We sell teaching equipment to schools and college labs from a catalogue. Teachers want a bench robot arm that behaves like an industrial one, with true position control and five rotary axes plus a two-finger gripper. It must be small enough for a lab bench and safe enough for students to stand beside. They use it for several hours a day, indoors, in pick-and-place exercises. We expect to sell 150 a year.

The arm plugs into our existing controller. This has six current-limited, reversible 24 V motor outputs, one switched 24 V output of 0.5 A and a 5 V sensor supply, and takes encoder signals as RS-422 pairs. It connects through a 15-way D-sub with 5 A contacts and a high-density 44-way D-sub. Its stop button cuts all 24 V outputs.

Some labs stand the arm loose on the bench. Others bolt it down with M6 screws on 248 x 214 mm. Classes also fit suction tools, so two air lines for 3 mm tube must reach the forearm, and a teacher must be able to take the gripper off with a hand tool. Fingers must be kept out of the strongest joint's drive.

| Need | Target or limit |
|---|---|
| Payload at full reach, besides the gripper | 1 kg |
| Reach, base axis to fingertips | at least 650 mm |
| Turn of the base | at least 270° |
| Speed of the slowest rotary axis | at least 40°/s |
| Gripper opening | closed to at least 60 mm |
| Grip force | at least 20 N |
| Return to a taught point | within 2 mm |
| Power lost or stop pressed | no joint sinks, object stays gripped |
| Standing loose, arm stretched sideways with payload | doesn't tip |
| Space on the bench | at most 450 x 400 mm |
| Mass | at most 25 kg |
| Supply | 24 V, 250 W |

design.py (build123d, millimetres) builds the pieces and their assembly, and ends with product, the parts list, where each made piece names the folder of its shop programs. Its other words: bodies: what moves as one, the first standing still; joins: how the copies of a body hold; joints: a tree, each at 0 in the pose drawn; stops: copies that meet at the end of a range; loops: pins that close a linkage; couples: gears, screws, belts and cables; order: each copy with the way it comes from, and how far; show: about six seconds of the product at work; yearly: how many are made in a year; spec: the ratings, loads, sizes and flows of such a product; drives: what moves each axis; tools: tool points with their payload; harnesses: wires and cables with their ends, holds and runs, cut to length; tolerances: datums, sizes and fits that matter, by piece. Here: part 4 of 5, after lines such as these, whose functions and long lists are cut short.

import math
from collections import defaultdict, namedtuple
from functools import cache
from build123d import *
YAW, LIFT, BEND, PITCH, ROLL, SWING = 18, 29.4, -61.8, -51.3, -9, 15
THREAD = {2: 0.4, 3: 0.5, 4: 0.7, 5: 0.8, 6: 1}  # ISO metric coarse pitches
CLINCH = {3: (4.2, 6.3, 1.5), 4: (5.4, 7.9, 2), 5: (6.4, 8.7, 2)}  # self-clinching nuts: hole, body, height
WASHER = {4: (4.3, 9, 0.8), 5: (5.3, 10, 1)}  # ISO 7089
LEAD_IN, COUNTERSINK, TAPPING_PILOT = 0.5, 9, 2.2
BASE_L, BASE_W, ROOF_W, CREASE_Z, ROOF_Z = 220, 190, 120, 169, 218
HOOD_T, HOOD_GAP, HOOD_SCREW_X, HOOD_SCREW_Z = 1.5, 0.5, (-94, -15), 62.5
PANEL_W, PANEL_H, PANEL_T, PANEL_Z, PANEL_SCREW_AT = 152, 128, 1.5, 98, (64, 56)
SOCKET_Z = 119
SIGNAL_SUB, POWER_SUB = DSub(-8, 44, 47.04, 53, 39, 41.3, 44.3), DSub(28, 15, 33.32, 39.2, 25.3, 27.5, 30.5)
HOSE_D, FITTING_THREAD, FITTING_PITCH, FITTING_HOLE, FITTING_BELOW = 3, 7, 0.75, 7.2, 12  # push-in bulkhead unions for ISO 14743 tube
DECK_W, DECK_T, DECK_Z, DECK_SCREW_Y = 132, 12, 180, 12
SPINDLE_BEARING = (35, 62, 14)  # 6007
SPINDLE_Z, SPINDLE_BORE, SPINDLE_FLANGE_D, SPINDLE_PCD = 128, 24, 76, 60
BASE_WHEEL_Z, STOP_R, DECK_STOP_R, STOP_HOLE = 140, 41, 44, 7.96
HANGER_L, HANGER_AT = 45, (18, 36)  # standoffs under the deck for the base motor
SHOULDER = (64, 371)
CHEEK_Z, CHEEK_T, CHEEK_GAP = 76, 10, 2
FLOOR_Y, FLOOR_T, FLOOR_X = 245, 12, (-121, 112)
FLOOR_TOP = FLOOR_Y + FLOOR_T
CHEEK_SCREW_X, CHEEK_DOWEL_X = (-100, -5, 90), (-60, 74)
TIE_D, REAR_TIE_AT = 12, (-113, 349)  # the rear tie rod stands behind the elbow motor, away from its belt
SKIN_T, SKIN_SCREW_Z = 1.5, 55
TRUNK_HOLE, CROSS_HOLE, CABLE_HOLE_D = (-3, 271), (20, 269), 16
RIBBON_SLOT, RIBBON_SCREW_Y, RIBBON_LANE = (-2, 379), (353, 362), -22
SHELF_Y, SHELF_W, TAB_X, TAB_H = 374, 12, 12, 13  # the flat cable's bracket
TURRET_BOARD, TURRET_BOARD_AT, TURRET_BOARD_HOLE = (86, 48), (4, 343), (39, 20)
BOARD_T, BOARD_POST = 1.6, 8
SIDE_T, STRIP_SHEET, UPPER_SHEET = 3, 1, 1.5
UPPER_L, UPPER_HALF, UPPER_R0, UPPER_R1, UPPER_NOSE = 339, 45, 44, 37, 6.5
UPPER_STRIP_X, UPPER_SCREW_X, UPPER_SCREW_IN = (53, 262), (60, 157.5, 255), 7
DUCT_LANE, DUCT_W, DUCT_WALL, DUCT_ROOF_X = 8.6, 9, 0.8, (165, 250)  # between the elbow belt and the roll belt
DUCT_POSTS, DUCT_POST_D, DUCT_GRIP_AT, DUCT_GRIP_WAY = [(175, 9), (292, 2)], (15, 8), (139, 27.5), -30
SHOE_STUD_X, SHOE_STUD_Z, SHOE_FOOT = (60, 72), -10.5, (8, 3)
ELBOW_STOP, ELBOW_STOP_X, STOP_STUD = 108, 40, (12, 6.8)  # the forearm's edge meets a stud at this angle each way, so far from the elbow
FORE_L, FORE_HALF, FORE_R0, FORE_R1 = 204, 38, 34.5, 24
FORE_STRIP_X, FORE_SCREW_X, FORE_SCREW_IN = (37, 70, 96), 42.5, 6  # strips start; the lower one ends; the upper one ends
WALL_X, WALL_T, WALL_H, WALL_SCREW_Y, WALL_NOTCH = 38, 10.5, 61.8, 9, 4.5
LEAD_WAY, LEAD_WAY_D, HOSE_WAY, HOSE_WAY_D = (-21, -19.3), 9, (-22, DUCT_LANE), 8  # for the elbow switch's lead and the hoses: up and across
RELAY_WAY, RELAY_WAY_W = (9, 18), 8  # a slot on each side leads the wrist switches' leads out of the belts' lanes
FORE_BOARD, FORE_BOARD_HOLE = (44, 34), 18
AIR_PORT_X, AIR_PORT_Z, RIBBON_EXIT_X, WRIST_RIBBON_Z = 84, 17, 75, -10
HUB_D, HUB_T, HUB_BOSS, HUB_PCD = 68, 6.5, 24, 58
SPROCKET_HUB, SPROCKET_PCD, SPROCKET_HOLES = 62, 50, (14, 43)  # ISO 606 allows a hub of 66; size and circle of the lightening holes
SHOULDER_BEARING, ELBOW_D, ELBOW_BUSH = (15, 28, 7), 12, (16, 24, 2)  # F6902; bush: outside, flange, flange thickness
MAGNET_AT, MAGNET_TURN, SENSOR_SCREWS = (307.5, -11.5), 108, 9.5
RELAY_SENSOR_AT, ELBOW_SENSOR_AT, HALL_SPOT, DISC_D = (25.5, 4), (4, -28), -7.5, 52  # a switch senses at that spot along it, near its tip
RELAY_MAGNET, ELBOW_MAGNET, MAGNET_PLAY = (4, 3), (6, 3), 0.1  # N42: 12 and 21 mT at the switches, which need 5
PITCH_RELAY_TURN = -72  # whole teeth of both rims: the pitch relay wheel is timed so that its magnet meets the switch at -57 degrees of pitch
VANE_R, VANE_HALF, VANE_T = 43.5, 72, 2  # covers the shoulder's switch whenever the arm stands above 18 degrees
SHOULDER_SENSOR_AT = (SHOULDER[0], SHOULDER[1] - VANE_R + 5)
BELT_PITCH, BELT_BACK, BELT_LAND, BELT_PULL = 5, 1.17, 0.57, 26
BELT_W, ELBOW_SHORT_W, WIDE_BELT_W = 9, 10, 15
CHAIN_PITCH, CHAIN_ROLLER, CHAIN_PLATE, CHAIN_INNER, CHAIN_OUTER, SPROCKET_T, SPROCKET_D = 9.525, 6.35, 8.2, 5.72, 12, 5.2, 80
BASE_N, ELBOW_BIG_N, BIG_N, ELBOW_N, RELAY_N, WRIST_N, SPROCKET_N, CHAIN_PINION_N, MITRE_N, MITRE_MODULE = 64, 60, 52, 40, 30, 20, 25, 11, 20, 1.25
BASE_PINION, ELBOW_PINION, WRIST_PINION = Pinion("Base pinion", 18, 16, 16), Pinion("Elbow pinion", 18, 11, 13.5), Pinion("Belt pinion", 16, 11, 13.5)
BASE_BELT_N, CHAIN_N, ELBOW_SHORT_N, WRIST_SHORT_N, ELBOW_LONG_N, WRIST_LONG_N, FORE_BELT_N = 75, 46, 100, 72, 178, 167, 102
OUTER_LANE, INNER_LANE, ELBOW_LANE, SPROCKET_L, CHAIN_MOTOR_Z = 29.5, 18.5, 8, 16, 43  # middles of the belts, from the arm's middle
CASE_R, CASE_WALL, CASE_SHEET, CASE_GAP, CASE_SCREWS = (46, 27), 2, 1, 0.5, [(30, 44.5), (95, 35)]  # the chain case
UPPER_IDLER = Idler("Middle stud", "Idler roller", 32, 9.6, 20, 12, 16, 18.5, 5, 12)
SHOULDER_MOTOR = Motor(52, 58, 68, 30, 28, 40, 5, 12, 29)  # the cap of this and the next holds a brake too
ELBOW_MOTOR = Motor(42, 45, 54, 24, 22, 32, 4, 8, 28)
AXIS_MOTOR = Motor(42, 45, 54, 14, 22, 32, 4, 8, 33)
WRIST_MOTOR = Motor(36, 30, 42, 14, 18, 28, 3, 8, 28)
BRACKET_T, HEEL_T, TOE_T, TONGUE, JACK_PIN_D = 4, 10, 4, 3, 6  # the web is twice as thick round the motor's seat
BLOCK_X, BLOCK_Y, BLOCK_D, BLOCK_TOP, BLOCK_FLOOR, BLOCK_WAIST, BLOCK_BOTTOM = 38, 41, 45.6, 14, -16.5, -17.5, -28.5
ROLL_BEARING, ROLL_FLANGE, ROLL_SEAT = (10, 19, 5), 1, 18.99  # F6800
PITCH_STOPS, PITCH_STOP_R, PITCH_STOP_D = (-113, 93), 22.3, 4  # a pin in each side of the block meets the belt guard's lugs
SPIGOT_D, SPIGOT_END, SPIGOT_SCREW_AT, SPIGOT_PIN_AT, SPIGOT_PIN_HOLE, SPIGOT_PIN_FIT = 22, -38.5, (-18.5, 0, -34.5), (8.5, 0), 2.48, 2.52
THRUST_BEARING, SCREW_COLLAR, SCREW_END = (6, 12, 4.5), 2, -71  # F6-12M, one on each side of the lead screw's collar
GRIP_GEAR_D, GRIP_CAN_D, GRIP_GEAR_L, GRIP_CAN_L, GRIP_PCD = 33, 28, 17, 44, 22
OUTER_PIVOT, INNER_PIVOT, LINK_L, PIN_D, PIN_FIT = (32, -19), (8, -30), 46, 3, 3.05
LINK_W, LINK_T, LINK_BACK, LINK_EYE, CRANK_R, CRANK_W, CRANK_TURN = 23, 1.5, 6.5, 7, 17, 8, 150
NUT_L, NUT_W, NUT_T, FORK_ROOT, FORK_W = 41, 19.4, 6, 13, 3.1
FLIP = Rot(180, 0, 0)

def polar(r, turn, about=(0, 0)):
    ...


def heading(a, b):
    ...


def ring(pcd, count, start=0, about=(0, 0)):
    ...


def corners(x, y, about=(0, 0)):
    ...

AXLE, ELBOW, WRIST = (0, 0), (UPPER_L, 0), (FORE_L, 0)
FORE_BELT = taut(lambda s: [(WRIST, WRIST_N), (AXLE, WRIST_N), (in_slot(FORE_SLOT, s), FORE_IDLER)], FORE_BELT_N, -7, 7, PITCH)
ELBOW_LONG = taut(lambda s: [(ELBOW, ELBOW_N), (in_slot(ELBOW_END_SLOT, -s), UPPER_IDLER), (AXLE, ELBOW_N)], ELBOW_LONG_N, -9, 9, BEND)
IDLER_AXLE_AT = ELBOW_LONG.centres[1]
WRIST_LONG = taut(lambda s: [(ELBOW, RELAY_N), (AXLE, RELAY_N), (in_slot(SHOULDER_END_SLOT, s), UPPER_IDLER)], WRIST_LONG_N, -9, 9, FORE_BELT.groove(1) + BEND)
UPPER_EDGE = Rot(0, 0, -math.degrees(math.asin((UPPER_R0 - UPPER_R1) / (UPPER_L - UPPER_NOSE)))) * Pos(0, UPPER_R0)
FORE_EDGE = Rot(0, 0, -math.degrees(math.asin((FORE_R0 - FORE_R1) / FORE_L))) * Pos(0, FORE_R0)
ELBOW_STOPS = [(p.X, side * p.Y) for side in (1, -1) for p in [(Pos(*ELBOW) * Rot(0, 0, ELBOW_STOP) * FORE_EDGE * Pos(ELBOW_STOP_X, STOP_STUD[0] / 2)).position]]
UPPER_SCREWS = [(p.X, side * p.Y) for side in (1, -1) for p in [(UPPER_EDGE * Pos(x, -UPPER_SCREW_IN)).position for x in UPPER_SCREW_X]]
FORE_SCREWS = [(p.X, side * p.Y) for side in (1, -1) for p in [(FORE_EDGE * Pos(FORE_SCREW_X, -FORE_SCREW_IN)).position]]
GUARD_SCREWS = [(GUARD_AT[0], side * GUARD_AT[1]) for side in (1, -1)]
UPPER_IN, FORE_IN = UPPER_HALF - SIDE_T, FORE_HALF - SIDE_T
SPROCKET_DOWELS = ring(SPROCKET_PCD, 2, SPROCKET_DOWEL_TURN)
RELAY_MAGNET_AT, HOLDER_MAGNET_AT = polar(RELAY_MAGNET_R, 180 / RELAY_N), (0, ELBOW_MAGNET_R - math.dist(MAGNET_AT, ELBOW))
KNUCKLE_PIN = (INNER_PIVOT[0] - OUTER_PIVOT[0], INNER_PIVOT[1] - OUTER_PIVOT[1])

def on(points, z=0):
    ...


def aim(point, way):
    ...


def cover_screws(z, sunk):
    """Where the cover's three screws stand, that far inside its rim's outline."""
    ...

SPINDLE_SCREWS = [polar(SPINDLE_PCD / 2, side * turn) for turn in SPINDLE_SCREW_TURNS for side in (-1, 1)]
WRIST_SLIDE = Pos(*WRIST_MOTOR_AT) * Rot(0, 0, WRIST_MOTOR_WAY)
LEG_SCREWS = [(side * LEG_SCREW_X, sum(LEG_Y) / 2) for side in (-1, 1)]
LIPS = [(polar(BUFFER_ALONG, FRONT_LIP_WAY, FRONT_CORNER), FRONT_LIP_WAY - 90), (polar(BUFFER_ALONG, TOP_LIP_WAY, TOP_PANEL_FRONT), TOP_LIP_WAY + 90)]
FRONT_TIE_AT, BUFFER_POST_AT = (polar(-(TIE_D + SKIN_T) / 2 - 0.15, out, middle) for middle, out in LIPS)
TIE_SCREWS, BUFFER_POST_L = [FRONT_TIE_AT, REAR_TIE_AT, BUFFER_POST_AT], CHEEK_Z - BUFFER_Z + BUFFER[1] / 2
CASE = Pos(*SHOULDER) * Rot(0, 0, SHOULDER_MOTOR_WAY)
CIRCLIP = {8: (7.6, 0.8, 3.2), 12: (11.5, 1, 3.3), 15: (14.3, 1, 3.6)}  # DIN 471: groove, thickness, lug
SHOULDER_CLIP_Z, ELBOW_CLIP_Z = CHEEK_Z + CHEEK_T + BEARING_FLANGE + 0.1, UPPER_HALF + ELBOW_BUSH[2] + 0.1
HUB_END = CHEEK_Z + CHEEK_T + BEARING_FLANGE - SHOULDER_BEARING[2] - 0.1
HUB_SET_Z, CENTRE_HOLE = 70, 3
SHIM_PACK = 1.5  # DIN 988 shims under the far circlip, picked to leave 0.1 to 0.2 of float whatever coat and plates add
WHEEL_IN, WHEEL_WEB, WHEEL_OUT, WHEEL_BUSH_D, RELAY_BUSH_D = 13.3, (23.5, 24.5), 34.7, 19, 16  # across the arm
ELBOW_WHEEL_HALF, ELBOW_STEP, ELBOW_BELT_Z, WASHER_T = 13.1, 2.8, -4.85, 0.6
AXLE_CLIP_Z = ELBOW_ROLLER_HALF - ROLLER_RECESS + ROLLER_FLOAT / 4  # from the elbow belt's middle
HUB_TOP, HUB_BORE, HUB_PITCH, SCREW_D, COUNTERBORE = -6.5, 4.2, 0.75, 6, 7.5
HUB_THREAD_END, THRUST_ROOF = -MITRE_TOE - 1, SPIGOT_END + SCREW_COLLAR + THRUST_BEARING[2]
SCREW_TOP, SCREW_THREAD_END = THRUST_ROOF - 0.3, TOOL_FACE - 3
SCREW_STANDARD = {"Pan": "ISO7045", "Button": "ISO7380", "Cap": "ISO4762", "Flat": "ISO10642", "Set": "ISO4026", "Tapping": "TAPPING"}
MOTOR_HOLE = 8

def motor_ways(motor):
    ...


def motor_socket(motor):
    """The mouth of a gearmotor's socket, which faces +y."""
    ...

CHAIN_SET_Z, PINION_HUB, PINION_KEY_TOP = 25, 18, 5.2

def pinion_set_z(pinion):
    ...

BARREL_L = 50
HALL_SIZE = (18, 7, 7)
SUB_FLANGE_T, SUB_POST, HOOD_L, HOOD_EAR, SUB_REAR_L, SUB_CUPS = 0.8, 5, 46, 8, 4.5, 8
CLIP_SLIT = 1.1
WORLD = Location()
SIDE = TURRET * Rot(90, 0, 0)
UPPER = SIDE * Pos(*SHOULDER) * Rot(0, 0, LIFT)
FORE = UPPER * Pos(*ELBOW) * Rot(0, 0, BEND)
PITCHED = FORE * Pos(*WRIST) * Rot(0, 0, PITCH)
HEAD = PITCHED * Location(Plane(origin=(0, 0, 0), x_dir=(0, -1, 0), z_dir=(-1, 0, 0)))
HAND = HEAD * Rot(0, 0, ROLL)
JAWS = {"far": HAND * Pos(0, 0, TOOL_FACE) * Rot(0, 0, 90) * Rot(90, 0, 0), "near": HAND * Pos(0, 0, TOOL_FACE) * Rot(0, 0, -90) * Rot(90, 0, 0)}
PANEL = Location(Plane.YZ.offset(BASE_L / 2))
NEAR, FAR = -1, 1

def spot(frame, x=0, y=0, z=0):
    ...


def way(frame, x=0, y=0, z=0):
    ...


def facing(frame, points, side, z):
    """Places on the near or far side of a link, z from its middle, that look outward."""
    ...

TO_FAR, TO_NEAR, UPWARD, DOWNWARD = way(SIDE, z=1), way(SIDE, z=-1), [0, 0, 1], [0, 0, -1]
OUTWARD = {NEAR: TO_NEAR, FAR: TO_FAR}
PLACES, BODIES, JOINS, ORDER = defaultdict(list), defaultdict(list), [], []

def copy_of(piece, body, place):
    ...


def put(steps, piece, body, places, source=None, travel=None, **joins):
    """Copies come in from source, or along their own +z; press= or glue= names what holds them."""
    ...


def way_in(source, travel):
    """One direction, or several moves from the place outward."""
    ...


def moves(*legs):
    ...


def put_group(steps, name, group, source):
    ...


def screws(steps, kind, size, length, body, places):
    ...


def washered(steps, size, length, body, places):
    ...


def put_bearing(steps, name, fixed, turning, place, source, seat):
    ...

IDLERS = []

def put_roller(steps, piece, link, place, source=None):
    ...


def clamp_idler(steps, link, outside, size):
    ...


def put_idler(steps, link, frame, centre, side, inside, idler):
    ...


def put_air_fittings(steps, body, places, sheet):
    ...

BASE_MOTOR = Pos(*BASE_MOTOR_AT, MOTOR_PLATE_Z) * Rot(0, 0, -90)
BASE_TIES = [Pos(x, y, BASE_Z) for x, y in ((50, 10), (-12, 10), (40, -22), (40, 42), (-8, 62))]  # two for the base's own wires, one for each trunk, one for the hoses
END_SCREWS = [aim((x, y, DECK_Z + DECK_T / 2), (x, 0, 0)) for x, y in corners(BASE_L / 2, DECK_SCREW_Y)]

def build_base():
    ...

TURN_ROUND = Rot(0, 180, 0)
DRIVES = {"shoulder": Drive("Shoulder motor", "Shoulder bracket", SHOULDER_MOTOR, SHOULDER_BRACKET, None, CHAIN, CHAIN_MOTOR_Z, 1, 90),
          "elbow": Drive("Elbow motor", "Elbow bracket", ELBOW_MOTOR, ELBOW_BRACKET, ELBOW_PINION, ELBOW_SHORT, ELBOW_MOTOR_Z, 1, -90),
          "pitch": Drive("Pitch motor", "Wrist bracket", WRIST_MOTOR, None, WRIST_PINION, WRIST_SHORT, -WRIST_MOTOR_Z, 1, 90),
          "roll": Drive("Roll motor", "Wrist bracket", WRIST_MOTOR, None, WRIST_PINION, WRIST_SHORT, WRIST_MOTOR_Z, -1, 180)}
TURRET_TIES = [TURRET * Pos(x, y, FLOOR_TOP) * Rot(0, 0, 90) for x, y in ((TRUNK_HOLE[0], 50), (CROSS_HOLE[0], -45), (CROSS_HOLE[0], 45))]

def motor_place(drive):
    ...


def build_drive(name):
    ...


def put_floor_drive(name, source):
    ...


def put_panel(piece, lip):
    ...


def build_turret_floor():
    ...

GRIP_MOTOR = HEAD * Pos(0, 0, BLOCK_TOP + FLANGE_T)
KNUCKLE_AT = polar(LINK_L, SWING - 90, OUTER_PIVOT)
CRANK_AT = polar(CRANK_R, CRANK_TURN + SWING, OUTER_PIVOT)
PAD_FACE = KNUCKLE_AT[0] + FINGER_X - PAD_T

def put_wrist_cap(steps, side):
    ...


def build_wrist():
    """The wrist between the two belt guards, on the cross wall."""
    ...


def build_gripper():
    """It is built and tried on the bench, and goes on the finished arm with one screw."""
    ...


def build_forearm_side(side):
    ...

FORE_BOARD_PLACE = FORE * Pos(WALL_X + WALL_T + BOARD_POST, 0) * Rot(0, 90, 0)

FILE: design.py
RIBBON_RUN = [(72, RIBBON_LANE), (164, (RIBBON_LANE + DUCT_LANE) / 2), (256, DUCT_LANE)]  # along and across the top strip
ARM_CLIPS = [UPPER * UPPER_EDGE * Pos(x, -UPPER_SHEET, z) * Rot(90, 0, 0) * Rot(0, 0, slant) for (x, z), slant in zip(RIBBON_RUN, (0, heading(*RIBBON_RUN[::2]), 0))]
WALL_CLIP = FORE * Pos(WALL_X + WALL_T / 2, WALL_H / 2 - WALL_NOTCH, DUCT_LANE) * Rot(-90, 0, 0)
STRIP_CLIP = FORE * FORE_EDGE * Pos(RIBBON_EXIT_X - 3, -STRIP_SHEET, WRIST_RIBBON_Z + 2) * Rot(90, 0, 0)
AIR_PORTS = [FORE * FORE_EDGE * Pos(AIR_PORT_X, 0, side * AIR_PORT_Z) * Rot(-90, 0, 0) for side in (NEAR, FAR)]
SHOE = UPPER * UPPER_EDGE * Pos(0, -UPPER_R0)
ARM_TIE = UPPER * UPPER_EDGE * Pos(98, -UPPER_SHEET, DUCT_LANE / 2) * Rot(90, 0, 0) * Rot(0, 0, 8)  # holds the hoses between shoe and duct
FORE_TIE = FORE * FLIP * FORE_EDGE * Pos(FORE_STRIP_X[1] - 10, -STRIP_SHEET, -DUCT_LANE) * Rot(90, 0, 0)


def put_board(steps, piece, body, place, holes):
    put(steps, "Board standoff", body, [place * p for p in on(holes, -BOARD_POST)])
    put(steps, piece, body, place)
    screws(steps, "Pan", 3, 6, body, [place * p for p in on(holes, BOARD_T)])


def build_cross_wall():
    steps = []
    wall = put(steps, "Cross wall", "forearm", FORE)
    put(steps, "Hose bush", "forearm", FORE * aim((WALL_X, *HOSE_WAY), (-1, 0, 0)), press=wall)
    put(steps, "Elbow wheel", "forearm", FORE, way(FORE, x=-1))
    screws(steps, "Cap", 4, 20, "forearm", [FORE * aim((WALL_X + WALL_T, side * WALL_SCREW_Y, ELBOW_LANE), (1, 0, 0)) for side in (-1, 1)])
    put(steps, "Narrow ribbon clip", "forearm", WALL_CLIP, glue=wall)
    put_board(steps, "Forearm board", "forearm", FORE_BOARD_PLACE, ring(2 * FORE_BOARD_HOLE, 2))
    return steps


def put_free_wheel(steps, piece, body, place, bush, bush_z):
    group = []
    wheel = put(group, piece, body, place)
    put(group, bush, body, place * Pos(0, 0, bush_z), press=wheel)
    if piece == "Relay wheel":
        put(group, "Disc magnet", body, place * Pos(*RELAY_MAGNET_AT, WHEEL_WEB[1] - RELAY_MAGNET[1]), glue=wheel)
    put_group(steps, body, group, TO_NEAR)


def put_wrist_wheels(steps, name, side, relay_turn=0):
    put_free_wheel(steps, "Relay wheel", name + " relay", facing(FORE * Rot(0, 0, FORE_BELT.groove(1) + relay_turn), [AXLE], side, 0)[0], "Bush 12x16x20", WHEEL_IN + 0.7)
    put_free_wheel(steps, "Wrist wheel", name + " wheel", facing(UPPER * Rot(0, 0, WRIST_LONG.groove(1)), [AXLE], side, 0)[0], "Bush 15x19x20", WHEEL_IN + 1)


def build_upper_side(side):
    steps = []
    plate = put(steps, "Upper far side" if side == FAR else "Upper near side", "upper arm", UPPER * Pos(0, 0, UPPER_IN if side == FAR else -UPPER_HALF))
    put(steps, "Elbow bush", "upper arm", facing(UPPER, [ELBOW], side, 0), press=plate)
    put(steps, "Arm hub", "upper arm", facing(UPPER, [AXLE], side, 0), OUTWARD[-side])
    if side == FAR:
        sprocket = []
        put(sprocket, "Sprocket", "upper arm", UPPER * Pos(0, 0, UPPER_HALF))
        put(sprocket, "Dowel 5x24", "upper arm", facing(UPPER, SPROCKET_DOWELS, side, UPPER_IN - HUB_T + LEAD_IN), TO_NEAR, press="Sprocket-1")
        put_group(steps, "sprocket", sprocket, TO_FAR)
        screws(steps, "Cap", 5, 25, "upper arm", facing(UPPER, ring(SPROCKET_PCD, 3, 60), side, UPPER_HALF + SPROCKET_L))
        put(steps, "Stop stud", "upper arm", [place * FLIP for place in facing(UPPER, ELBOW_STOPS, side, UPPER_IN)])
        screws(steps, "Pan", 5, 10, "upper arm", facing(UPPER, ELBOW_STOPS, side, UPPER_HALF))
    else:
        screws(steps, "Flat", 4, 8, "upper arm", facing(UPPER, ring(HUB_PCD, 1), side, UPPER_HALF))
        put(steps, "Home vane", "upper arm", facing(UPPER, [AXLE], side, UPPER_HALF))
        screws(steps, "Button", 4, 10, "upper arm", facing(UPPER, ring(HUB_PCD, 3)[1:], side, UPPER_HALF + VANE_T))
        holder, place = [], UPPER * Pos(*MAGNET_AT, -UPPER_IN) * Rot(0, 0, MAGNET_TURN)
        put(holder, "Magnet holder", "upper arm", place)
        put(holder, "Elbow magnet", "upper arm", place * Pos(*HOLDER_MAGNET_AT), glue="Magnet holder-1")
        put_group(steps, "magnet holder", holder, TO_FAR)
        screws(steps, "Pan", 2, 6, "upper arm", facing(UPPER, ring(SENSOR_SCREWS, 2, MAGNET_TURN, MAGNET_AT), side, UPPER_HALF))
    put_idler(steps, "upper arm", UPPER, WRIST_LONG.centres[2], side, UPPER_IN, UPPER_IDLER)
    return steps


def build_idler_axle():
    steps, middle = [], UPPER * Pos(*IDLER_AXLE_AT, ELBOW_BELT_Z)
    put(steps, "Idler axle", "upper arm", UPPER * Pos(*IDLER_AXLE_AT))
    put_roller(steps, "Elbow roller", "upper arm", middle)
    for side in (FAR, NEAR):
        put(steps, "Circlip 12", "upper arm", facing(middle, [AXLE], side, AXLE_CLIP_Z + 0.05))
    return steps


def put_circlip(steps, d, body, frame, side, z):
    """The far one has the shims under it."""
    if side == FAR:
        put(steps, f"Shim pack {d}", body, facing(frame, [AXLE], side, z - 0.1))
    put(steps, f"Circlip {d}", body, facing(frame, [AXLE], side, z + SHIM_PACK * (side == FAR) + 0.05))


def build_arm():
    """Both links are stacked on the upper arm's far side, so that every endless belt goes on over its wheels."""
    arm = build_upper_side(FAR)
    put(arm, "Shoulder shaft", "upper arm", UPPER * Pos(0, 0, SHIM_PACK / 2), TO_NEAR)
    put(arm, "Elbow shaft", "forearm", FORE * Pos(0, 0, SHIM_PACK / 2), TO_NEAR)
    put_group(arm, "far forearm side", build_forearm_side(FAR), TO_NEAR)
    put(arm, "Forearm belt", "forearm", FORE * Pos(0, 0, OUTER_LANE), TO_NEAR)
    put_wrist_wheels(arm, "roll", FAR)
    put(arm, "Wrist motor belt", "turret", SIDE * Pos(0, 0, OUTER_LANE), TO_NEAR)
    put(arm, "Upper arm belt", "upper arm", UPPER * Pos(0, 0, INNER_LANE), TO_NEAR)
    put_free_wheel(arm, "Elbow double wheel", "elbow wheel", UPPER * Rot(0, 0, ELBOW_LONG.groove(2)), "Bush 15x19x25", WASHER_T - ELBOW_WHEEL_HALF)
    put(arm, "Elbow motor belt", "turret", SIDE * Pos(0, 0, ELBOW_LANE), TO_NEAR)
    put(arm, "Elbow duct", "upper arm", UPPER, TO_NEAR)
    put(arm, "Tapping screw 2.9x13", "upper arm", facing(UPPER, DUCT_POSTS, FAR, UPPER_HALF))
    put_group(arm, "wrist", build_wrist(), TO_NEAR)
    screws(arm, "Set", 5, 8, "forearm", FORE * aim((-ELBOW_D / 2 - 8, 0, ELBOW_LANE), (-1, 0, 0)))
    put_group(arm, "idler axle", build_idler_axle(), TO_NEAR)
    clamp_idler(arm, "upper arm", facing(UPPER, [IDLER_AXLE_AT], FAR, UPPER_HALF)[0], UPPER_IDLER.screw)
    put(arm, "Elbow belt", "upper arm", UPPER * Pos(0, 0, ELBOW_BELT_Z), TO_NEAR)
    put(arm, "Belt washer", "upper arm", UPPER * Pos(0, 0, -ELBOW_WHEEL_HALF - 0.15), TO_NEAR)  # free to turn on the shaft
    put(arm, "Upper arm belt", "upper arm", UPPER * Pos(0, 0, -INNER_LANE), TO_NEAR)
    put_wrist_wheels(arm, "pitch", NEAR, PITCH_RELAY_TURN)
    put(arm, "Wrist motor belt", "turret", SIDE * Pos(0, 0, -OUTER_LANE), TO_NEAR)
    put(arm, "Forearm belt", "forearm", FORE * Pos(0, 0, -OUTER_LANE), TO_NEAR)
    put_group(arm, "near forearm side", build_forearm_side(NEAR), TO_NEAR)
    strip = []
    put(strip, "Forearm top strip", "forearm", FORE * FORE_EDGE)
    put_air_fittings(strip, "forearm", AIR_PORTS, STRIP_SHEET)
    put(strip, "Narrow ribbon clip", "forearm", STRIP_CLIP, glue="Forearm top strip-1")
    put_group(arm, "top strip", strip, way(FORE, y=1))
    strip = []
    put(strip, "Forearm lower strip", "forearm", FORE * FLIP * FORE_EDGE)
    put(strip, "Tie mount", "forearm", FORE_TIE, glue="Forearm lower strip-1")
    put_group(arm, "lower strip", strip, way(FORE, y=-1))
    for side in (FAR, NEAR):
        screws(arm, "Pan", 4, 12, "forearm", facing(FORE, FORE_SCREWS + GUARD_SCREWS, side, FORE_HALF))
        put_wrist_cap(arm, side)
    put_group(arm, "near upper side", build_upper_side(NEAR), TO_NEAR)
    clamp_idler(arm, "upper arm", facing(UPPER, [IDLER_AXLE_AT], NEAR, UPPER_HALF)[0], UPPER_IDLER.screw)
    for turn in (WORLD, FLIP):
        strip, edge = [], UPPER * turn * UPPER_EDGE
        name = put(strip, "Upper strip", "upper arm", edge)
        for side in (FAR, NEAR):
            nuts = facing(edge, [(x, -UPPER_SCREW_IN) for x in UPPER_SCREW_X], side, UPPER_IN - UPPER_SHEET)
            put(strip, "Clinch nut M4", "upper arm", [place * FLIP for place in nuts], press=name)
        if turn is WORLD:
            put(strip, "Narrow ribbon clip", "upper arm", ARM_CLIPS, glue=name)
            put(strip, "Tie mount", "upper arm", ARM_TIE, glue=name)
            studs = [edge * aim((x, 0, SHOE_STUD_Z), (0, -1, 0)) for x in SHOE_STUD_X]
            put(strip, "Clinch stud M3x8", "upper arm", studs, way(edge, y=1), press=name)
            put(strip, "Hose shoe", "upper arm", SHOE, way(edge, y=-1))
            put(strip, "Nut M3", "upper arm", [stud * Pos(0, 0, UPPER_SHEET + SHOE_FOOT[1]) for stud in studs])
        put_group(arm, name.lower().replace("-", " "), strip, moves((15, way(edge, x=-1)), (120, way(edge, y=1))))
    for side in (NEAR, FAR):
        screws(arm, "Pan", 4, 8, "upper arm", facing(UPPER, UPPER_SCREWS, side, UPPER_HALF))
        screws(arm, "Set", 5, 5, "upper arm", UPPER * aim((-SHOULDER_BEARING[0] / 2 - 5, 0, side * HUB_SET_Z), (-1, 0, 0)))
        put_circlip(arm, ELBOW_D, "forearm", FORE * Rot(0, 0, -90 - LIFT - BEND), side, ELBOW_CLIP_Z)
    return arm


CHEEK_OUT = CHEEK_Z + CHEEK_T
TURRET_BOARD_PLACE = SIDE * Pos(*TURRET_BOARD_AT, -CHEEK_OUT - BOARD_POST) * TURN_ROUND
TAB_FACE = RIBBON_SLOT[0] + TAB_X - SKIN_T / 2
TAB_CLIP = SIDE * Pos(TAB_FACE, SHELF_Y + TAB_H - 3, RIBBON_LANE) * Rot(0, -90, 0) * Rot(0, 0, 90)
CHEEK_TIE = facing(SIDE, [(CROSS_HOLE[0] + 2, CROSS_HOLE[1] + 29)], NEAR, CHEEK_OUT)[0] * Rot(0, 0, 90)
SHOULDER_SENSOR = facing(SIDE, [SHOULDER_SENSOR_AT], NEAR, UPPER_HALF + VANE_T + 1)[0]

PLUGS = {name: PANEL * Pos(sub.y, SOCKET_Z, PANEL_T + SUB_FLANGE_T + SUB_POST) for name, sub in (("Signal", SIGNAL_SUB), ("Power", POWER_SUB))}


def put_chain_case(steps, piece, sense, source):
    steps.append({"put": [copy_of(piece, "turret", SIDE * CASE * Pos(0, 0, CHEEK_Z))], **way_in(source, 80)})
    put(steps, "Tapping screw 2.9x19", "turret", [SIDE * CASE * Pos(x, sense * y, CHEEK_OUT) for x, y in CASE_SCREWS])


def put_cheek(side, name):
    """Each cheek brings its wrist motor, slid toward the shoulder so that the belt goes on slack, and seats on two dowels."""
    group = []
    cheek = put(group, "Cheek", "turret", SIDE * Pos(0, 0, CHEEK_Z if side == FAR else -CHEEK_OUT))
    put_bearing(group, "Shoulder bearing", "turret", "upper arm", facing(SIDE, [SHOULDER], side, HUB_END + 0.1)[0], OUTWARD[side], cheek)
    put(group, "Cable bush", "turret", facing(SIDE, [CROSS_HOLE] + [TRUNK_HOLE] * (side == NEAR), side, CHEEK_OUT), press=cheek)
    put_group(group, name + " drive", build_drive(name), OUTWARD[-side])
    washered(group, 4, 20, "turret", facing(SIDE * WRIST_SLIDE, LEG_SCREWS, side, CHEEK_OUT))
    if side == FAR:
        put_chain_case(group, "Lower chain case", 1, TO_NEAR)
    else:
        put(group, "Cable bracket", "turret", SIDE * Pos(RIBBON_SLOT[0], 0))
        screws(group, "Button", 3, 8, "turret", [SIDE * Pos(RIBBON_SLOT[0], y, SKIN_T - CHEEK_Z) for y in RIBBON_SCREW_Y])
        put(group, "Narrow ribbon clip", "turret", TAB_CLIP, travel=10, glue="Cable bracket-1")
    put_group(ORDER, cheek.lower().replace("-", " "), group, OUTWARD[side])
    screws(ORDER, "Cap", 5, 20, "turret", facing(SIDE, [(x, FLOOR_Y + FLOOR_T / 2) for x in CHEEK_SCREW_X], side, CHEEK_OUT))


def hang_arm():
    """The arm's shaft goes into the far cheek's bearing, which carries it until the near cheek is on."""
    put_cheek(FAR, "roll")
    put_group(ORDER, "arm", build_arm(), moves((18, TO_NEAR), (250, UPWARD)))
    put_floor_drive("elbow", moves((TONGUE + 1, UPWARD), (200, TO_NEAR)))
    put(ORDER, "Tie rod", "turret", [SIDE * p for p in on([FRONT_TIE_AT, REAR_TIE_AT], -CHEEK_Z)], TO_NEAR)
    put_cheek(NEAR, "pitch")
    for side in (NEAR, FAR):
        put_circlip(ORDER, SHOULDER_BEARING[0], "upper arm", UPPER, side, SHOULDER_CLIP_Z)
    ORDER.append({"put": [copy_of("Chain", "turret", SIDE * Pos(0, 0, UPPER_HALF + SPROCKET_L - SPROCKET_T / 2))], "in_place": "threaded"})
    put_chain_case(ORDER, "Upper chain case", -1, moves((45, way(SIDE * CASE, y=-1)), (120, UPWARD)))
    put(ORDER, "Buffer post", "turret", [facing(SIDE, [BUFFER_POST_AT], side, CHEEK_Z - BUFFER_POST_L)[0] for side in (NEAR, FAR)], UPWARD)
    for side in (NEAR, FAR):
        screws(ORDER, "Cap", 5, 20, "turret", facing(SIDE, TIE_SCREWS, side, CHEEK_OUT))
    put_group(ORDER, "gripper", build_gripper(), way(HEAD, z=-1))
    screws(ORDER, "Cap", 4, 12, "hand", HAND * aim(SPIGOT_SCREW_AT, (-1, 0, 0)))


def close_up():
    put(ORDER, "Proximity switch", "turret", SHOULDER_SENSOR)
    put(ORDER, "Sensor nut", "turret", facing(SIDE, [SHOULDER_SENSOR_AT], NEAR, CHEEK_OUT))
    put(ORDER, "Tie mount", "turret", CHEEK_TIE, glue="Cheek-2")
    put_board(ORDER, "Turret board", "turret", TURRET_BOARD_PLACE, corners(*TURRET_BOARD_HOLE))
    # The base is wired open. The front plate lifts off its two pins and the hood slides out after it, with the turret in place: plugs, ties and belt then lie bare.
    put(ORDER, "Hood", "base", WORLD, way(WORLD, x=-1))
    screws(ORDER, "Pan", 4, 6, "base", [aim((x, side * BASE_W / 2, HOOD_SCREW_Z), (0, side, 0)) for side in (-1, 1) for x in HOOD_SCREW_X])
    ORDER.append({"put": [copy_of("Front plate", "base", Rot(0, 0, 180))], "path": [[0, 0, 4], [-22, 0, 0], [0, 0, 16], [-60, 0, 0]]})
    screws(ORDER, "Pan", 4, 12, "base", END_SCREWS[:2])
    put_panel("Top panel", LIPS[1])
    screws(ORDER, "Pan", 4, 8, "turret", [SIDE * aim((FLOOR_X[0] - SKIN_T, FLOOR_Y + FLOOR_T / 2, side * SKIN_SCREW_Z), (-1, 0, 0)) for side in (-1, 1)])
    for side, piece in ((FAR, "Far cover"), (NEAR, "Near cover")):
        put(ORDER, piece, "turret", SIDE * Pos(0, 0, side * CHEEK_Z), OUTWARD[side])
        screws(ORDER, "Pan", 4, 10, "turret", [SIDE * p for p in cover_screws(side * (CHEEK_Z + CHEEK_T / 2), -0.05)])
    for name, sub in (("Signal", SIGNAL_SUB), ("Power", POWER_SUB)):
        put(ORDER, name + " plug", "base", PLUGS[name])
        screws(ORDER, "Pan", 3, 12, "base", [PLUGS[name] * p for p in on(ring(sub.screws, 2, 90), HOOD_EAR)])


build_base()
build_turret_floor()
hang_arm()
close_up()


# Joints

def hinge(name, parent, body, frame, at=(0, 0, 0), travel=None, drawn=0):
    joint = {"name": name, "type": "hinge", "on": parent, "moves": body, "at": spot(frame, *at), "axis": way(frame, z=1)}
    return joint | ({"range": [round(end - drawn, 1) for end in travel]} if travel else {})


def nut_travel(opening):
    """How far the nut has come down, from where it is drawn, when the pads stand that far apart."""
    swing = math.degrees(math.asin(math.sin(math.radians(SWING)) + (opening / 2 - PAD_FACE) / LINK_L))
    return round(CRANK_AT[1] - polar(CRANK_R, CRANK_TURN + swing, OUTER_PIVOT)[1], 2)


JOINTS = [
    hinge("base", "base", "turret", WORLD, (0, 0, DECK_Z), (-165, 165), YAW),
    hinge("shoulder", "turret", "upper arm", UPPER, travel=(-33, 120), drawn=LIFT),
    hinge("elbow", "upper arm", "forearm", FORE, travel=(-105, 105), drawn=BEND),
    hinge("pitch", "forearm", "wrist", PITCHED, travel=(-110, 90), drawn=PITCH),
    hinge("roll", "wrist", "hand", HEAD, (0, 0, BLOCK_BOTTOM + 6), (-180, 180), ROLL),
    {"name": "grip", "type": "slide", "on": "hand", "moves": "nut", "at": spot(JAWS["far"], y=CRANK_AT[1]), "axis": way(HEAD, z=-1), "range": [nut_travel(0), nut_travel(70)]},
    hinge("grip screw", "wrist", "grip screw", GRIP_MOTOR),
    hinge("roll shaft", "wrist", "roll shaft", PITCHED, (0, 0, BLOCK_Y / 2 - 2)),
    hinge("base pinion", "base", "base pinion", BASE_MOTOR),
    *[hinge(name + " pinion", "turret", name + " pinion", SIDE, (*drive.loop.centres[1], drive.face)) for name, drive in DRIVES.items()],
    hinge("elbow wheel", "upper arm", "elbow wheel", UPPER),
    *[hinge(f"{name} {wheel}", link, f"{name} {wheel}", frame, (0, 0, side * WHEEL_WEB[0]))
      for name, side in (("pitch", NEAR), ("roll", FAR)) for wheel, link, frame in (("wheel", "upper arm", UPPER), ("relay", "forearm", FORE))],
    *[{"name": body, "type": "hinge", "on": link, "moves": body, "at": at, "axis": TO_FAR} for body, link, at in IDLERS],  # their belts turn them
]
LOOPS = []
for jaw_name, jaw in JAWS.items():
    JOINTS += [hinge(jaw_name + " outer link", "hand", jaw_name + " outer link", jaw, OUTER_PIVOT),
               hinge(jaw_name + " inner link", "hand", jaw_name + " inner link", jaw, INNER_PIVOT),
               hinge(jaw_name + " finger", jaw_name + " outer link", jaw_name + " finger", jaw, KNUCKLE_AT)]
    LOOPS += [{"between": [jaw_name + " inner link", jaw_name + " finger"], "at": spot(jaw * Pos(*KNUCKLE_AT), *KNUCKLE_PIN), "axis": way(jaw, z=1)},
              {"between": ["nut", jaw_name + " outer link"], "type": "slot", "along": way(jaw, x=1), "at": spot(jaw, *CRANK_AT), "axis": way(jaw, z=1)}]

END_STOPS = [  # each lies a few degrees beyond the controller's range
    ("shoulder", -35 - LIFT, "Upper near side-1", "Stop buffer-1"), ("shoulder", 124.5 - LIFT, "Upper near side-1", "Stop buffer-3"),
    ("elbow", -ELBOW_STOP - BEND, "Forearm side-1", "Stop stud-2"), ("elbow", ELBOW_STOP - BEND, "Forearm side-1", "Stop stud-1"),
    *[("pitch", stop - PITCH, "Dowel 4x12-1", "Far belt guard-1") for stop in PITCH_STOPS],
]

STAGES = {  # the wheel that follows: its driver, both wheels, the belt
    "base pinion": ("base", "Base pinion-1", "Base wheel-1", "Base belt-1"),
    "shoulder pinion": ("shoulder", "Chain pinion-1", "Sprocket-1", "Chain-1"),
    "elbow wheel": ("elbow", "Elbow double wheel-1", "Elbow wheel-1", "Elbow belt-1"),
    "elbow pinion": ("elbow wheel", "Elbow pinion-1", "Elbow double wheel-1", "Elbow motor belt-1"),
    "pitch relay": ("pitch", "Relay wheel-2", "Wrist pulley-1", "Forearm belt-2"),
    "pitch wheel": ("pitch relay", "Wrist wheel-2", "Relay wheel-2", "Upper arm belt-2"),
    "pitch pinion": ("pitch wheel", "Belt pinion-2", "Wrist wheel-2", "Wrist motor belt-2"),
    "roll relay": ("roll shaft", "Relay wheel-1", "Roll pulley-1", "Forearm belt-1"),
    "roll wheel": ("roll relay", "Wrist wheel-1", "Relay wheel-1", "Upper arm belt-1"),
    "roll pinion": ("roll wheel", "Belt pinion-1", "Wrist wheel-1", "Wrist motor belt-1"),
}
# A couple names one joint. Each wheel also turns with the joints that its belts pass, and a turn of roll moves the gripper nut by one pitch
COUPLES = [
    {"follows": "roll shaft", "drive": "roll", "ratio": 1, "between": ["Mitre gear-2", "Mitre gear-1"]},
    {"follows": "grip screw", "drive": "grip", "ratio": 360 / THREAD[SCREW_D], "between": ["Lead screw-1", "Gripper nut-1"]},
    *[{"follows": name, "drive": drive, "between": [wheel, driver], "belt": belt} for name, (drive, wheel, driver, belt) in STAGES.items()],
]


# Pieces

def thread(d, start, end, male=False, pitch=None):
    return {"male": male, "d": d, "pitch": pitch or THREAD[d], "from": list(start), "to": list(end)}


def axial(d, z0, z1, male=False, pitch=None, at=AXLE):
    return thread(d, (*at, z0), (*at, z1), male, pitch)


def unit(name, material, finish, grams, *threads, **more):
    return {"bought": name, "material": material, "finish": finish, "grams": grams, **({"threads": list(threads)} if threads else {}), **more}


def gearmotor(piece, name, motor, grams):
    holes = [axial(motor.screw, 0, -MOTOR_HOLE, at=p) for p in ring(motor.pcd, 4, 45)]
    return {piece: unit(name, "steel", "zinc steel", grams, *holes), piece + " shaft": unit(name, "steel", "steel", 15)}


def standoff(size, length, stud, grams):
    return unit(f"male-female hexagon standoff M{size} x {length} + {stud}", "brass", "nickel", grams,
                axial(size, 0, -stud, True), axial(size, length, max(0.5, length - 10)))


def timing_belt(teeth, width):
    return unit(f"timing belt HTD 5M high-performance, {width} wide, endless, {teeth * BELT_PITCH} long, {teeth} teeth, {BELT_PULL * width} N working pull",
                "rubber", "black rubber", round(teeth * width * 0.017), flexible=True)


def belt_pinion(size, material, finish, grams):
    seat = thread(4, (PINION_KEY_TOP + 0.2, 0, pinion_set_z(size)), (PINION_HUB / 2, 0, pinion_set_z(size)))
    return {size.piece: unit(f"timing pulley HTD 5M, {size.teeth} teeth, {size.width} between the flanges, bore 8, keyway 3", material, finish, grams, seat)}


def ball_bearing(piece, name, outer, inner):
    return {piece + " outer ring": unit(name, "steel", "steel", outer), piece + " inner ring": unit(name, "steel", "steel", inner)}


GREY = "#b4b8b2 paint"
MADE = {
    ("steel DC01", GREY): ["Bench plate", "Foot plate"],
    ("steel DC01", "zinc steel"): ["Hood bracket", "Chain case back", "Home vane"],
    ("stainless steel 304", "stainless steel"): ["Belt washer"],
    ("PA12", "#b4b8b2 plastic"): ["Lower chain case", "Upper chain case"],
    ("PA12", "black plastic"): ["Elbow duct", "Hose shoe"],
    ("mild steel S235", "zinc steel"): ["Base motor plate"],
    ("aluminium 5052-H32", GREY): ["Front plate", "Rear plate", "Hood", "Connector panel", "Front panel", "Top panel", "Upper strip", "Forearm top strip", "Forearm lower strip"],
    ("aluminium 5052-H32", "aluminium"): ["Cable bracket", "Outer link", "Knuckle", "Finger"],
    ("aluminium 6061-T6", GREY): ["Turret floor", "Cheek", "Upper near side", "Upper far side", "Forearm side", "Wrist cap"],
    ("aluminium 6061-T6", "aluminium"): ["Pillar", "Deck", "Bearing housing", "Spindle spacer", "Shoulder bracket", "Elbow bracket", "Wrist bracket", "Tie rod", "Arm hub",
                                         "Buffer post", "Magnet holder", "Cross wall", "Far belt guard", "Near belt guard", "Gripper frame", "Inner link"],
    ("aluminium 6061-T6", "black anodised"): ["Base wheel", "Wrist wheel", "Elbow double wheel", "Elbow wheel", "Relay wheel", "Wrist block", "Motor flange", "Wrist collar"],
    ("steel C45", "blackened steel"): ["Spindle", "Sprocket", "Shoulder shaft", "Elbow shaft", "Roll hub"],
    ("free-cutting steel 11SMnPb30", "blackened steel"): ["Thumb screw", "Wrist pulley", "Roll pulley", "Short stud", "Middle stud", "Idler axle", "Stop stud",
                                                          "Lead screw", "Drive rod"],
    ("free-cutting steel 11SMnPb30", GREY): ["Locating stud"],
    ("brass C360", "brass"): ["Coupling", "Gripper nut"],
    ("acetal (POM)", "black plastic"): ["Idler roller", "Forearm roller", "Elbow roller"],
    ("ABS", "#b4b8b2 plastic"): ["Near cover", "Far cover"],
    ("rubber NBR", "black rubber"): ["Bench strip", "Finger pad", "Stop buffer"],
    ("FR4", "green"): ["Turret board", "Forearm board"],
}
PIECES = {name: {"folder": name.lower().replace(" ", "_"), "material": material, "finish": finish} for (material, finish), names in MADE.items() for name in names}
SPINDLE_THREAD = axial(SPINDLE_BEARING[0], SPINDLE_Z, BASE_WHEEL_Z + 1, True, 1.5)
PIECES["Spindle"]["threads"] = [SPINDLE_THREAD] + [axial(6, FLOOR_Y, FLOOR_Y - 10, at=p) for p in SPINDLE_SCREWS]
PIECES["Base motor plate"]["threads"] = [axial(8, 0, 3, pitch=1, at=(-STOP_R, 0))]
PIECES["Roll hub"]["threads"] = [axial(ROLL_BEARING[0], HUB_TOP, HUB_THREAD_END, True, HUB_PITCH)]
PIECES["Lead screw"]["threads"] = [axial(SCREW_D, SCREW_END, SCREW_THREAD_END, True)]
PIECES["Gripper nut"]["threads"] = [thread(SCREW_D, (0, NUT_T / 2, 0), (0, -NUT_T / 2, 0))]
PIECES["Thumb screw"]["threads"] = [axial(5, -8, -2, True)]

GRIP_UNIT, AIR_UNIT = "spur gear motor 33 mm, 24 V 6 W, 370 rpm, 0.145 N m, 500-line encoder", "pneumatic push-in bulkhead union for 3 mm tube, M7 x 0.75, 10 bar"
THRUST_UNIT = "thrust ball bearing F6-12M, 6 x 12 x 4.5"
PIECES |= {
    **gearmotor("Shoulder motor", "planetary gear motor 52 mm, 24 V 60 W, 230:1, 17 rpm, 14 N m, 900 N side load, "
                "spring-applied brake 0.06 N m 24 V 6 W, 500-line encoder", SHOULDER_MOTOR, 1370),
    **gearmotor("Elbow motor", "planetary gear motor 42 mm, 24 V 30 W, 100:1, 40 rpm, 3.3 N m, spring-applied brake 0.03 N m 24 V 5 W, 500-line encoder", ELBOW_MOTOR, 700),
    **gearmotor("Axis motor", "planetary gear motor 42 mm, 24 V 30 W, 100:1, 40 rpm, 3.3 N m, 500-line encoder with RS-422 line driver", AXIS_MOTOR, 640),
    **gearmotor("Pitch motor", "planetary gear motor 36 mm, 24 V 15 W, 71:1, 56 rpm, 1.1 N m, 500-line encoder", WRIST_MOTOR, 320),
    **gearmotor("Roll motor", "planetary gear motor 36 mm, 24 V 15 W, 46:1, 86 rpm, 0.7 N m, 500-line encoder", WRIST_MOTOR, 320),
    "Gripper motor": unit(GRIP_UNIT, "steel", "brass", 170, *[axial(3, 0, 6, at=p) for p in ring(GRIP_PCD, 2)]),
    "Gripper encoder": unit(GRIP_UNIT, "PBT", "black plastic", 20),
    "Encoder plug": unit(GRIP_UNIT, "PA6", "#d8c9a0 plastic", 1),
    "Gripper motor shaft": unit(GRIP_UNIT, "steel", "steel", 3),
    **belt_pinion(BASE_PINION, "steel", "blackened steel", 85),
    **belt_pinion(ELBOW_PINION, "steel", "blackened steel", 67),
    **belt_pinion(WRIST_PINION, "aluminium", "aluminium", 18),
    "Chain pinion": unit("sprocket 06B-1, 11 teeth, finished to order: 16 long, bore 12, keyway 4", "steel", "blackened steel", 55, thread(3, (7.8, 0, CHAIN_SET_Z), (11.5, 0, CHAIN_SET_Z))),
    "Mitre gear": unit(f"case-hardened mitre gear module {MITRE_MODULE}, {MITRE_N} teeth, finished to order: bore 10, keyway 3", "steel", "steel", 15),
    "Gear key": unit("parallel key DIN6885 B 3 x 3 x 6, steel C45", "steel", "steel", 0.4),
    "Hub nut": unit("thin nut M10 x 0.75, 12 across flats, 2.5 high", "steel", "zinc steel", 1, axial(10, 0, 2.5, pitch=HUB_PITCH)),
    "Spring pin": unit("spring pin ISO 8752 3 x 24", "spring steel", "blackened spring steel", 0.8),
    "Chain": unit(f"roller chain 06B-1, simplex, {CHAIN_N} pitches", "steel", "blackened steel", 180),
    "Base belt": timing_belt(BASE_BELT_N, WIDE_BELT_W),
    "Elbow motor belt": timing_belt(ELBOW_SHORT_N, ELBOW_SHORT_W),
    "Wrist motor belt": timing_belt(WRIST_SHORT_N, BELT_W),
    "Elbow belt": timing_belt(ELBOW_LONG_N, WIDE_BELT_W),
    "Upper arm belt": timing_belt(WRIST_LONG_N, BELT_W),
    "Forearm belt": timing_belt(FORE_BELT_N, BELT_W),
    **ball_bearing("Spindle bearing", "ball bearing 6007-2Z, 35 x 62 x 14", 105, 50),
    **ball_bearing("Shoulder bearing", "flanged ball bearing F6902-2Z, 15 x 28 x 7", 13, 6),
    **ball_bearing("Roll bearing", "flanged ball bearing F6800-2Z, 10 x 19 x 5", 4, 2),
    **ball_bearing("Stub bearing", "flanged ball bearing F6700-2Z, 10 x 15 x 4", 1.5, 0.7),
    "Thrust bearing seat washer": unit(THRUST_UNIT, "steel", "steel", 0.8),
    "Thrust bearing shaft washer": unit(THRUST_UNIT, "steel", "steel", 1.4),
    "Elbow bush": unit("flanged sintered bronze bush 12 x 16 x 9, flange 24 x 2", "sintered bronze", "bronze", 9),
    "Cable bush": unit("flanged plain bush 14 x 16 x 12, flange 22, plastic", "PA6", "black plastic", 1),
    "Hose bush": unit("cable bush for an 8 mm hole, 6.5 bore, plastic", "PA6", "black plastic", 0.3),
    "Spindle nut": unit("shaft nut DIN 981 KM7, M35 x 1.5", "steel", "steel", 60, axial(35, 0, 8, pitch=1.5)),
    "Lock washer": unit("tab washer DIN 5406 MB7", "steel", "steel", 10),
    "Spindle key": unit("parallel key DIN6885 A 6 x 6 x 14, steel C45", "steel", "steel", 3.5),
    **{f"Clinch nut M{size}": {"bought": f"CLINCH M{size}"} for size in CLINCH},
    **{f"Washer M{size}": {"bought": f"ISO7089 M{size}"} for size in WASHER},
    "Nut M3": {"bought": "ISO4032 M3"},
    "Clinch stud M3x8": {"bought": "STUD M3x8"},
    "Sensor nut": {"bought": "ISO4035 M8x1"},
    "Disc magnet": {"bought": "MAGNET 4x3"},
    "Elbow magnet": {"bought": "MAGNET 6x3"},
    "Adjuster washer M4": unit("large or penny washer M4, 16 x 1.2, zinc steel", "steel", "zinc steel", 2),
    "Adjuster washer M5": unit("large or penny washer ISO7093 M5, 15 x 1, zinc steel", "steel", "zinc steel", 1.2),
    "End washer": unit("large or penny washer ISO7093 M4, 12 x 1, zinc steel", "steel", "zinc steel", 0.8),
    "Shim pack 12": unit("shim rings 12 x 18, steel, DIN 988, picked to about 1.5", "steel", "steel", 1.7),
    "Shim pack 15": unit("shim rings 15 x 21, steel, DIN 988, picked to about 1.5", "steel", "steel", 2),
    "Stub shim": unit("inner-ring shim washer 10 x 12 x 0.3", "steel", "steel", 0.1),
    "Pitch washer": unit("plastic thrust washer 14 x 22 x 0.8", "acetal (POM)", "black plastic", 0.3),
    "Bearing spacer": unit("inner-ring spacer 10 x 12 x 2", "steel", "steel", 0.5),
    "Link spacer": unit("nylon spacer 3.2 x 7 x 2.5", "PA6", "black plastic", 0.1),
    "Motor standoff": standoff(4, HANGER_L, 8, 13),
    "Board standoff": standoff(3, BOARD_POST, 6, 2),
    "Jack post": standoff(3, SUB_POST, 5, 1),
    "Proximity switch": unit("inductive proximity switch M8 x 1, 5 V NPN, with lead", "brass", "nickel", 15, axial(8, 0, BARREL_L - 4, True, 1)),
    "Hall switch": unit("flat Hall switch 18 x 7 x 7, omnipolar, operates at 5 mT or less, 5 V open collector, with leads", "PBT", "black plastic", 2),
    "Signal socket": unit("D-sub high-density 44 panel connector, shell B, solder cups, 3 A", "steel", "nickel", 12),
    "Power socket": unit("D-sub 15 panel connector, solder cups, 5 A", "steel", "nickel", 9),
    "Signal plug": unit("D-sub high-density 44 cable plug in a die-cast hood, shell B", "zinc", "nickel", 65),
    "Power plug": unit("D-sub 15 cable plug in a die-cast hood", "zinc", "nickel", 50),
    "Air fitting": unit(AIR_UNIT, "brass", "nickel", 6, axial(FITTING_THREAD, 0, 2 - FITTING_BELOW, True, FITTING_PITCH)),
    "Air fitting collar": unit(AIR_UNIT, "acetal (POM)", "#d9452b plastic", 0.4),
    "Fitting nut": unit("panel nut M7 x 0.75", "brass", "nickel", 0.5, axial(FITTING_THREAD, 0, 2, pitch=FITTING_PITCH)),
    "Narrow ribbon clip": unit("self-adhesive flat cable clip, 7 wide", "PA6", "white plastic", 0.15),
    "Tie mount": unit("self-adhesive cable tie mount 13 x 13", "PA6", "white plastic", 0.4),
}
for piece in PLACES:
    kind, size = piece.split()[0], piece.split()[-1]
    if kind in SCREW_STANDARD:
        PIECES[piece] = {"bought": f"{SCREW_STANDARD[kind]} {size}"} | ({"finish": "stainless steel"} if kind in ("Pan", "Flat", "Button") else {})
    elif kind == "Dowel":
        PIECES[piece] = {"bought": f"ISO2338 {size}"}
    elif kind == "Bush":
        PIECES[piece] = {"bought": f"sintered bronze bush {size}", "material": "sintered bronze", "finish": "bronze"}
    elif kind == "Circlip":
        PIECES[piece] = unit(f"shaft circlip DIN 471 {size} x {CIRCLIP[int(size)][1]}", "spring steel", "blackened spring steel", 0.5, flexible=True)


# Wiring. The controller is a box of its own, and its two cables bring:
#   six H-bridges on a 24 V rail, each with its current limit: base 1.5 A (2 A peak), shoulder 2.8 A (3 A peak), pitch and roll 0.8 A, grip 0.35 A (0.5 A peak),
#   and elbow 1.4 A (1.5 A peak, which is 3.3 N m at the gearhead and keeps both its belts under their working pull in a stall)
#   24 V at 0.5 A that lifts the spring-applied brakes of shoulder and elbow
#   5 V at 0.5 A for the six encoders, their line drivers and five home switches
#   a functional earth, which ends on the foot plate; the screens of both cables end in their metal hoods
# The rail itself stays in the controller: each motor has a pair of contacts of its own in the power connector, and the shoulder's carry the most.
# The controller's stop button cuts the 24 V rail and shorts the motors, and both brakes fall in; the 5 V rail stays on.
# The base harness reaches the base motor and switch. Two trunks of twisted pairs plug into it and reach the turret board. Neither has a screen, which would not
# bear the base's twist: each encoder channel runs as an RS-422 pair, from a driver on that board to an AC-terminated receiver in the controller, and the slow
# home lines are filtered. Leads from that board reach the four turret motors and the shoulder switch; the arm ribbon reaches the forearm board with its
# three switches; the wrist ribbon reaches the gripper motor.
# A twin air hose joins two inlets on the connector panel to the two ports on the forearm, for an air gripper or a suction cup. Their valves stand outside.
# Homing: the vane tells the shoulder which way its edge lies. The other axes then search at low current, and turn back if they meet an end stop.

def motor_nets(axis):
    return [f"{axis}_P", f"{axis}_N", "+5V", "GND", f"{axis}_A", f"{axis}_B"] + ["BRAKE", "RETURN"] * (axis in ("SHOULDER", "ELBOW"))


def pair_nets(axis):
    return [f"{axis}_{channel}{sign}" for channel in "AB" for sign in "+-"]


def switch_nets(axis):
    return ["+5V", "GND", f"{axis}_HOME"]


TURRET_AXES = [name.upper() for name in DRIVES]
POWER_NETS = [net for axis in TURRET_AXES + ["GRIP"] for net in motor_nets(axis)[:2]] + ["BRAKE", "RETURN"]
SIGNAL_NETS = ["+5V", "GND"] + [net for axis in TURRET_AXES + ["GRIP"] for net in pair_nets(axis)] + [f"{axis}_HOME" for axis in TURRET_AXES]
ARM_NETS = ["GRIP_P", "GRIP_P", "GRIP_N", "GRIP_N", "GND", "+5V", "ELBOW_HOME", "PITCH_HOME", "ROLL_HOME", "GRIP_A", "GND", "GRIP_B"]
BASE_NETS = motor_nets("BASE")[:4] + pair_nets("BASE")

COLOURS = {"P": "red", "N": "blue", "+5V": "orange", "GND": "black", "A": "yellow", "A+": "yellow", "A-": "grey", "B": "green", "B+": "green", "B-": "violet",
           "HOME": "white", "BRAKE": "brown", "RETURN": "grey", "PE": "green-yellow"}
POWER_PINS, SIGNAL_PINS = POWER_NETS + BASE_NETS[:2] + ["PE"], SIGNAL_NETS + BASE_NETS[2:] + switch_nets("BASE")


def wire(net, start, end):
    kind = net.split("_")[-1]
    gauge = 22 if net in ("SHOULDER_P", "SHOULDER_N", "PE") else 24 if kind in ("P", "N") else 28 if kind[-1] in "+-" else 26
    return [net, start, end, f"AWG{gauge} flex {COLOURS[kind]}", amps(net)]


def amps(net):
    if net[-2:] in ("_P", "_N"):
        return {"BASE": 1.5, "SHOULDER": 2.8, "ELBOW": 1.4, "PITCH": 0.8, "ROLL": 0.8, "GRIP": 0.35}[net[:-2]]
    return {"+5V": 0.4, "GND": 0.4, "BRAKE": 0.5, "RETURN": 0.5}.get(net, 0.01)


def wires(nets, start, end, skip=0):
    return [wire(net, f"{start}.{skip + k + 1}", f"{end}.{k + 1}") for k, net in enumerate(nets)]


def end_on(copy, by, frame, at, out, row=(1, 0, 0), **more):
    return {"on": copy, "by": by, "at": spot(frame, *at), "out": way(frame, *out), "row": way(frame, *row), **more}


def motor_end(copy, place, motor):
    return end_on(copy, f"JST XH {motor_ways(motor)}", place, motor_socket(motor), (0, 1, 0))


def barrel_end(copy, place):
    return end_on(copy, "lead", place, (0, 0, BARREL_L), (0, 0, 1), pitch=1.2)


def copy_at(piece, place):
    return f"{piece}-{PLACES[piece].index(place) + 1}"


def tie(place, height, aside=0):
    return {"tie": copy_at("Tie mount", place), "at": spot(place, y=aside, z=height), "along": way(place, x=1)}


def tape(copy, frame, at, along=(1, 0, 0), row=(0, 0, 1)):
    return {"by": "tape", "on": copy, "at": spot(frame, *at), "along": way(frame, *along), "row": way(frame, *row)}


def clip(place, after):
    return {"by": copy_at("Narrow ribbon clip", place), "at": spot(place, z=CLIP_SLIT), "along": way(place, x=1), "row": way(place, y=1), "after": after}


def gripped(copy, place):
    return {"by": copy, "at": spot(place), "along": way(place, x=1), "row": way(place, z=1), "after": copy}


def via(frame, *points):
    return [spot(frame, *point) for point in points]


def lead(name, board, ref, unit_end, nets, run, holds=None, after=None):
    return {"name": name, "after": after or board, "ends": {"board": {"board": board, "ref": ref, "keyed": "by its length and a label"}, "unit": unit_end},
            "holds": holds or {}, "runs": [["board", *run, "unit"]], "wires": wires(nets, "board", "unit")}


def motor_lead(axis, ref, copy, run, holds=None):
    drive = DRIVES[axis]
    return lead(f"{axis.title()} motor lead", "Turret board-1", ref, motor_end(copy, motor_place(drive), drive.motor), motor_nets(axis.upper()), run, holds)


def hall_lead(axis, ref, copy, at, side, run, dab):
    mouth = end_on(copy, "lead", FORE, (at[0] + HALL_SIZE[0] / 2, at[1], side * (FORE_IN - HALL_SIZE[2] / 2)), (1, 0, 0), (0, 1, 0), pitch=1.2)
    return lead(f"{axis.title()} switch lead", "Forearm board-1", ref, mouth, switch_nets(axis), run, {"dab": dab}, "@near forearm side")


def glued(copy, at):
    return {"by": "glue", "on": copy, "at": spot(FORE, *at), "along": way(FORE, x=1)}

def relay_lead(axis, ref, copy, side):
    (up, across), front, edge = RELAY_WAY, WALL_X + WALL_T, FORE_BOARD[1] / 2
    run = [40, spot(FORE, 73, 10, side * 15), "dab", 36, *via(FORE, (front, up + 1, side * (across - 1)), (WALL_X + 3, up - 2, side * 23))]
    return hall_lead(axis, ref, copy, RELAY_SENSOR_AT, side, run, glued("Forearm board-1", (front + BOARD_POST + BOARD_T / 2, edge + 1.3, side * 19)))


def cores(nets, lighter=None):
    return [[net, str(k + 1), str(k + 1), COLOURS[net.split("_")[-1]], (lighter or {}).get(net, amps(net)) / nets.count(net)] for k, net in enumerate(nets)]


def controller_cable(name, sub, pins, kind, reach):
    plug = {**end_on(f"{name} socket-1", f"D-sub {sub.ways}", PLUGS[name], (0, 0, HOOD_L), (0, 0, 1)), "drawn": f"{name} plug-1"}
    return {"name": f"{name} cable", "ends": {"plug": plug, "controller": {"by": "open", "at": [reach, sub.y, 66], "out": way(WORLD, -5, 0, 3)}},
            "runs": [["plug", reach - 152, "controller"]], "cables": [{"kind": f"{kind}, dark grey", "d": 12, "from": "plug", "to": "controller", "cores": cores(pins)}]}


TRUNK_X, TRUNK_Y = TRUNK_HOLE
SHELF_FACE, ARM_AMPS = SHELF_Y + 1.5, {"+5V": 0.06, "GND": 0.06}
RIBBON_SAGS = via(UPPER * UPPER_EDGE, *[((a[0] + b[0]) / 2, -UPPER_SHEET - 4, (a[1] + b[1]) / 2) for a, b in zip(RIBBON_RUN, RIBBON_RUN[1:])])
Trunk = namedtuple("Trunk", "name nets plug ref mount lane cover lengths")
TRUNKS = {"lines": Trunk("Signal trunk", SIGNAL_NETS, "DF11 2x13", "J2", 3, 3.4, "twisted", (60, 315, 130)),
          "drives": Trunk("Power trunk", POWER_NETS, "Nano-Fit 2x6", "J1", 4, -3.4, "twisted", (60, 330, 125))}


def inline_plug(trunk, out, mate):
    """Both plugs pass the spindle's bore endwise: with them and the hoses parted and three ties cut, belt and turret come off."""
    return {"by": trunk.plug, "at": [72, BASE_TIES[trunk.mount - 1].position.Y, 62], "out": out, "row": [0, 1, 0], "mates": mate}


def trunk_harness(end):
    trunk = TRUNKS[end]
    mount, lane = BASE_TIES[trunk.mount - 1], trunk.lane
    spindle = [[10, 0.6 * mount.position.Y, 40], *via(SIDE, (1.5 * lane, SPINDLE_Z, -3), (1.5 * lane, FLOOR_Y, -3), (lane, FLOOR_TOP + 9, -22))]  # the base axis twists this stretch
    cheek = via(SIDE, (TRUNK_X + lane, TRUNK_Y - 1, -CHEEK_Z - CHEEK_T / 2), (TRUNK_X + 2.5 * lane, 296, -119))
    low, middle, high = trunk.lengths
    return {"name": trunk.name, "after": "Turret board-1",
            "ends": {"base": inline_plug(trunk, DOWNWARD, f"Base harness.{end}"), "board": {"board": "Turret board-1", "ref": trunk.ref, "fitted_in_place": True}},
            "holds": {"foot": tie(mount, 7), "floor": tie(TURRET_TIES[0], 7.5, -lane)},
            "runs": [{"via": ["base", low, "foot", middle, *spindle, "floor", high, *cheek, "board"], "cover": trunk.cover}], "wires": wires(trunk.nets, "base", "board")}
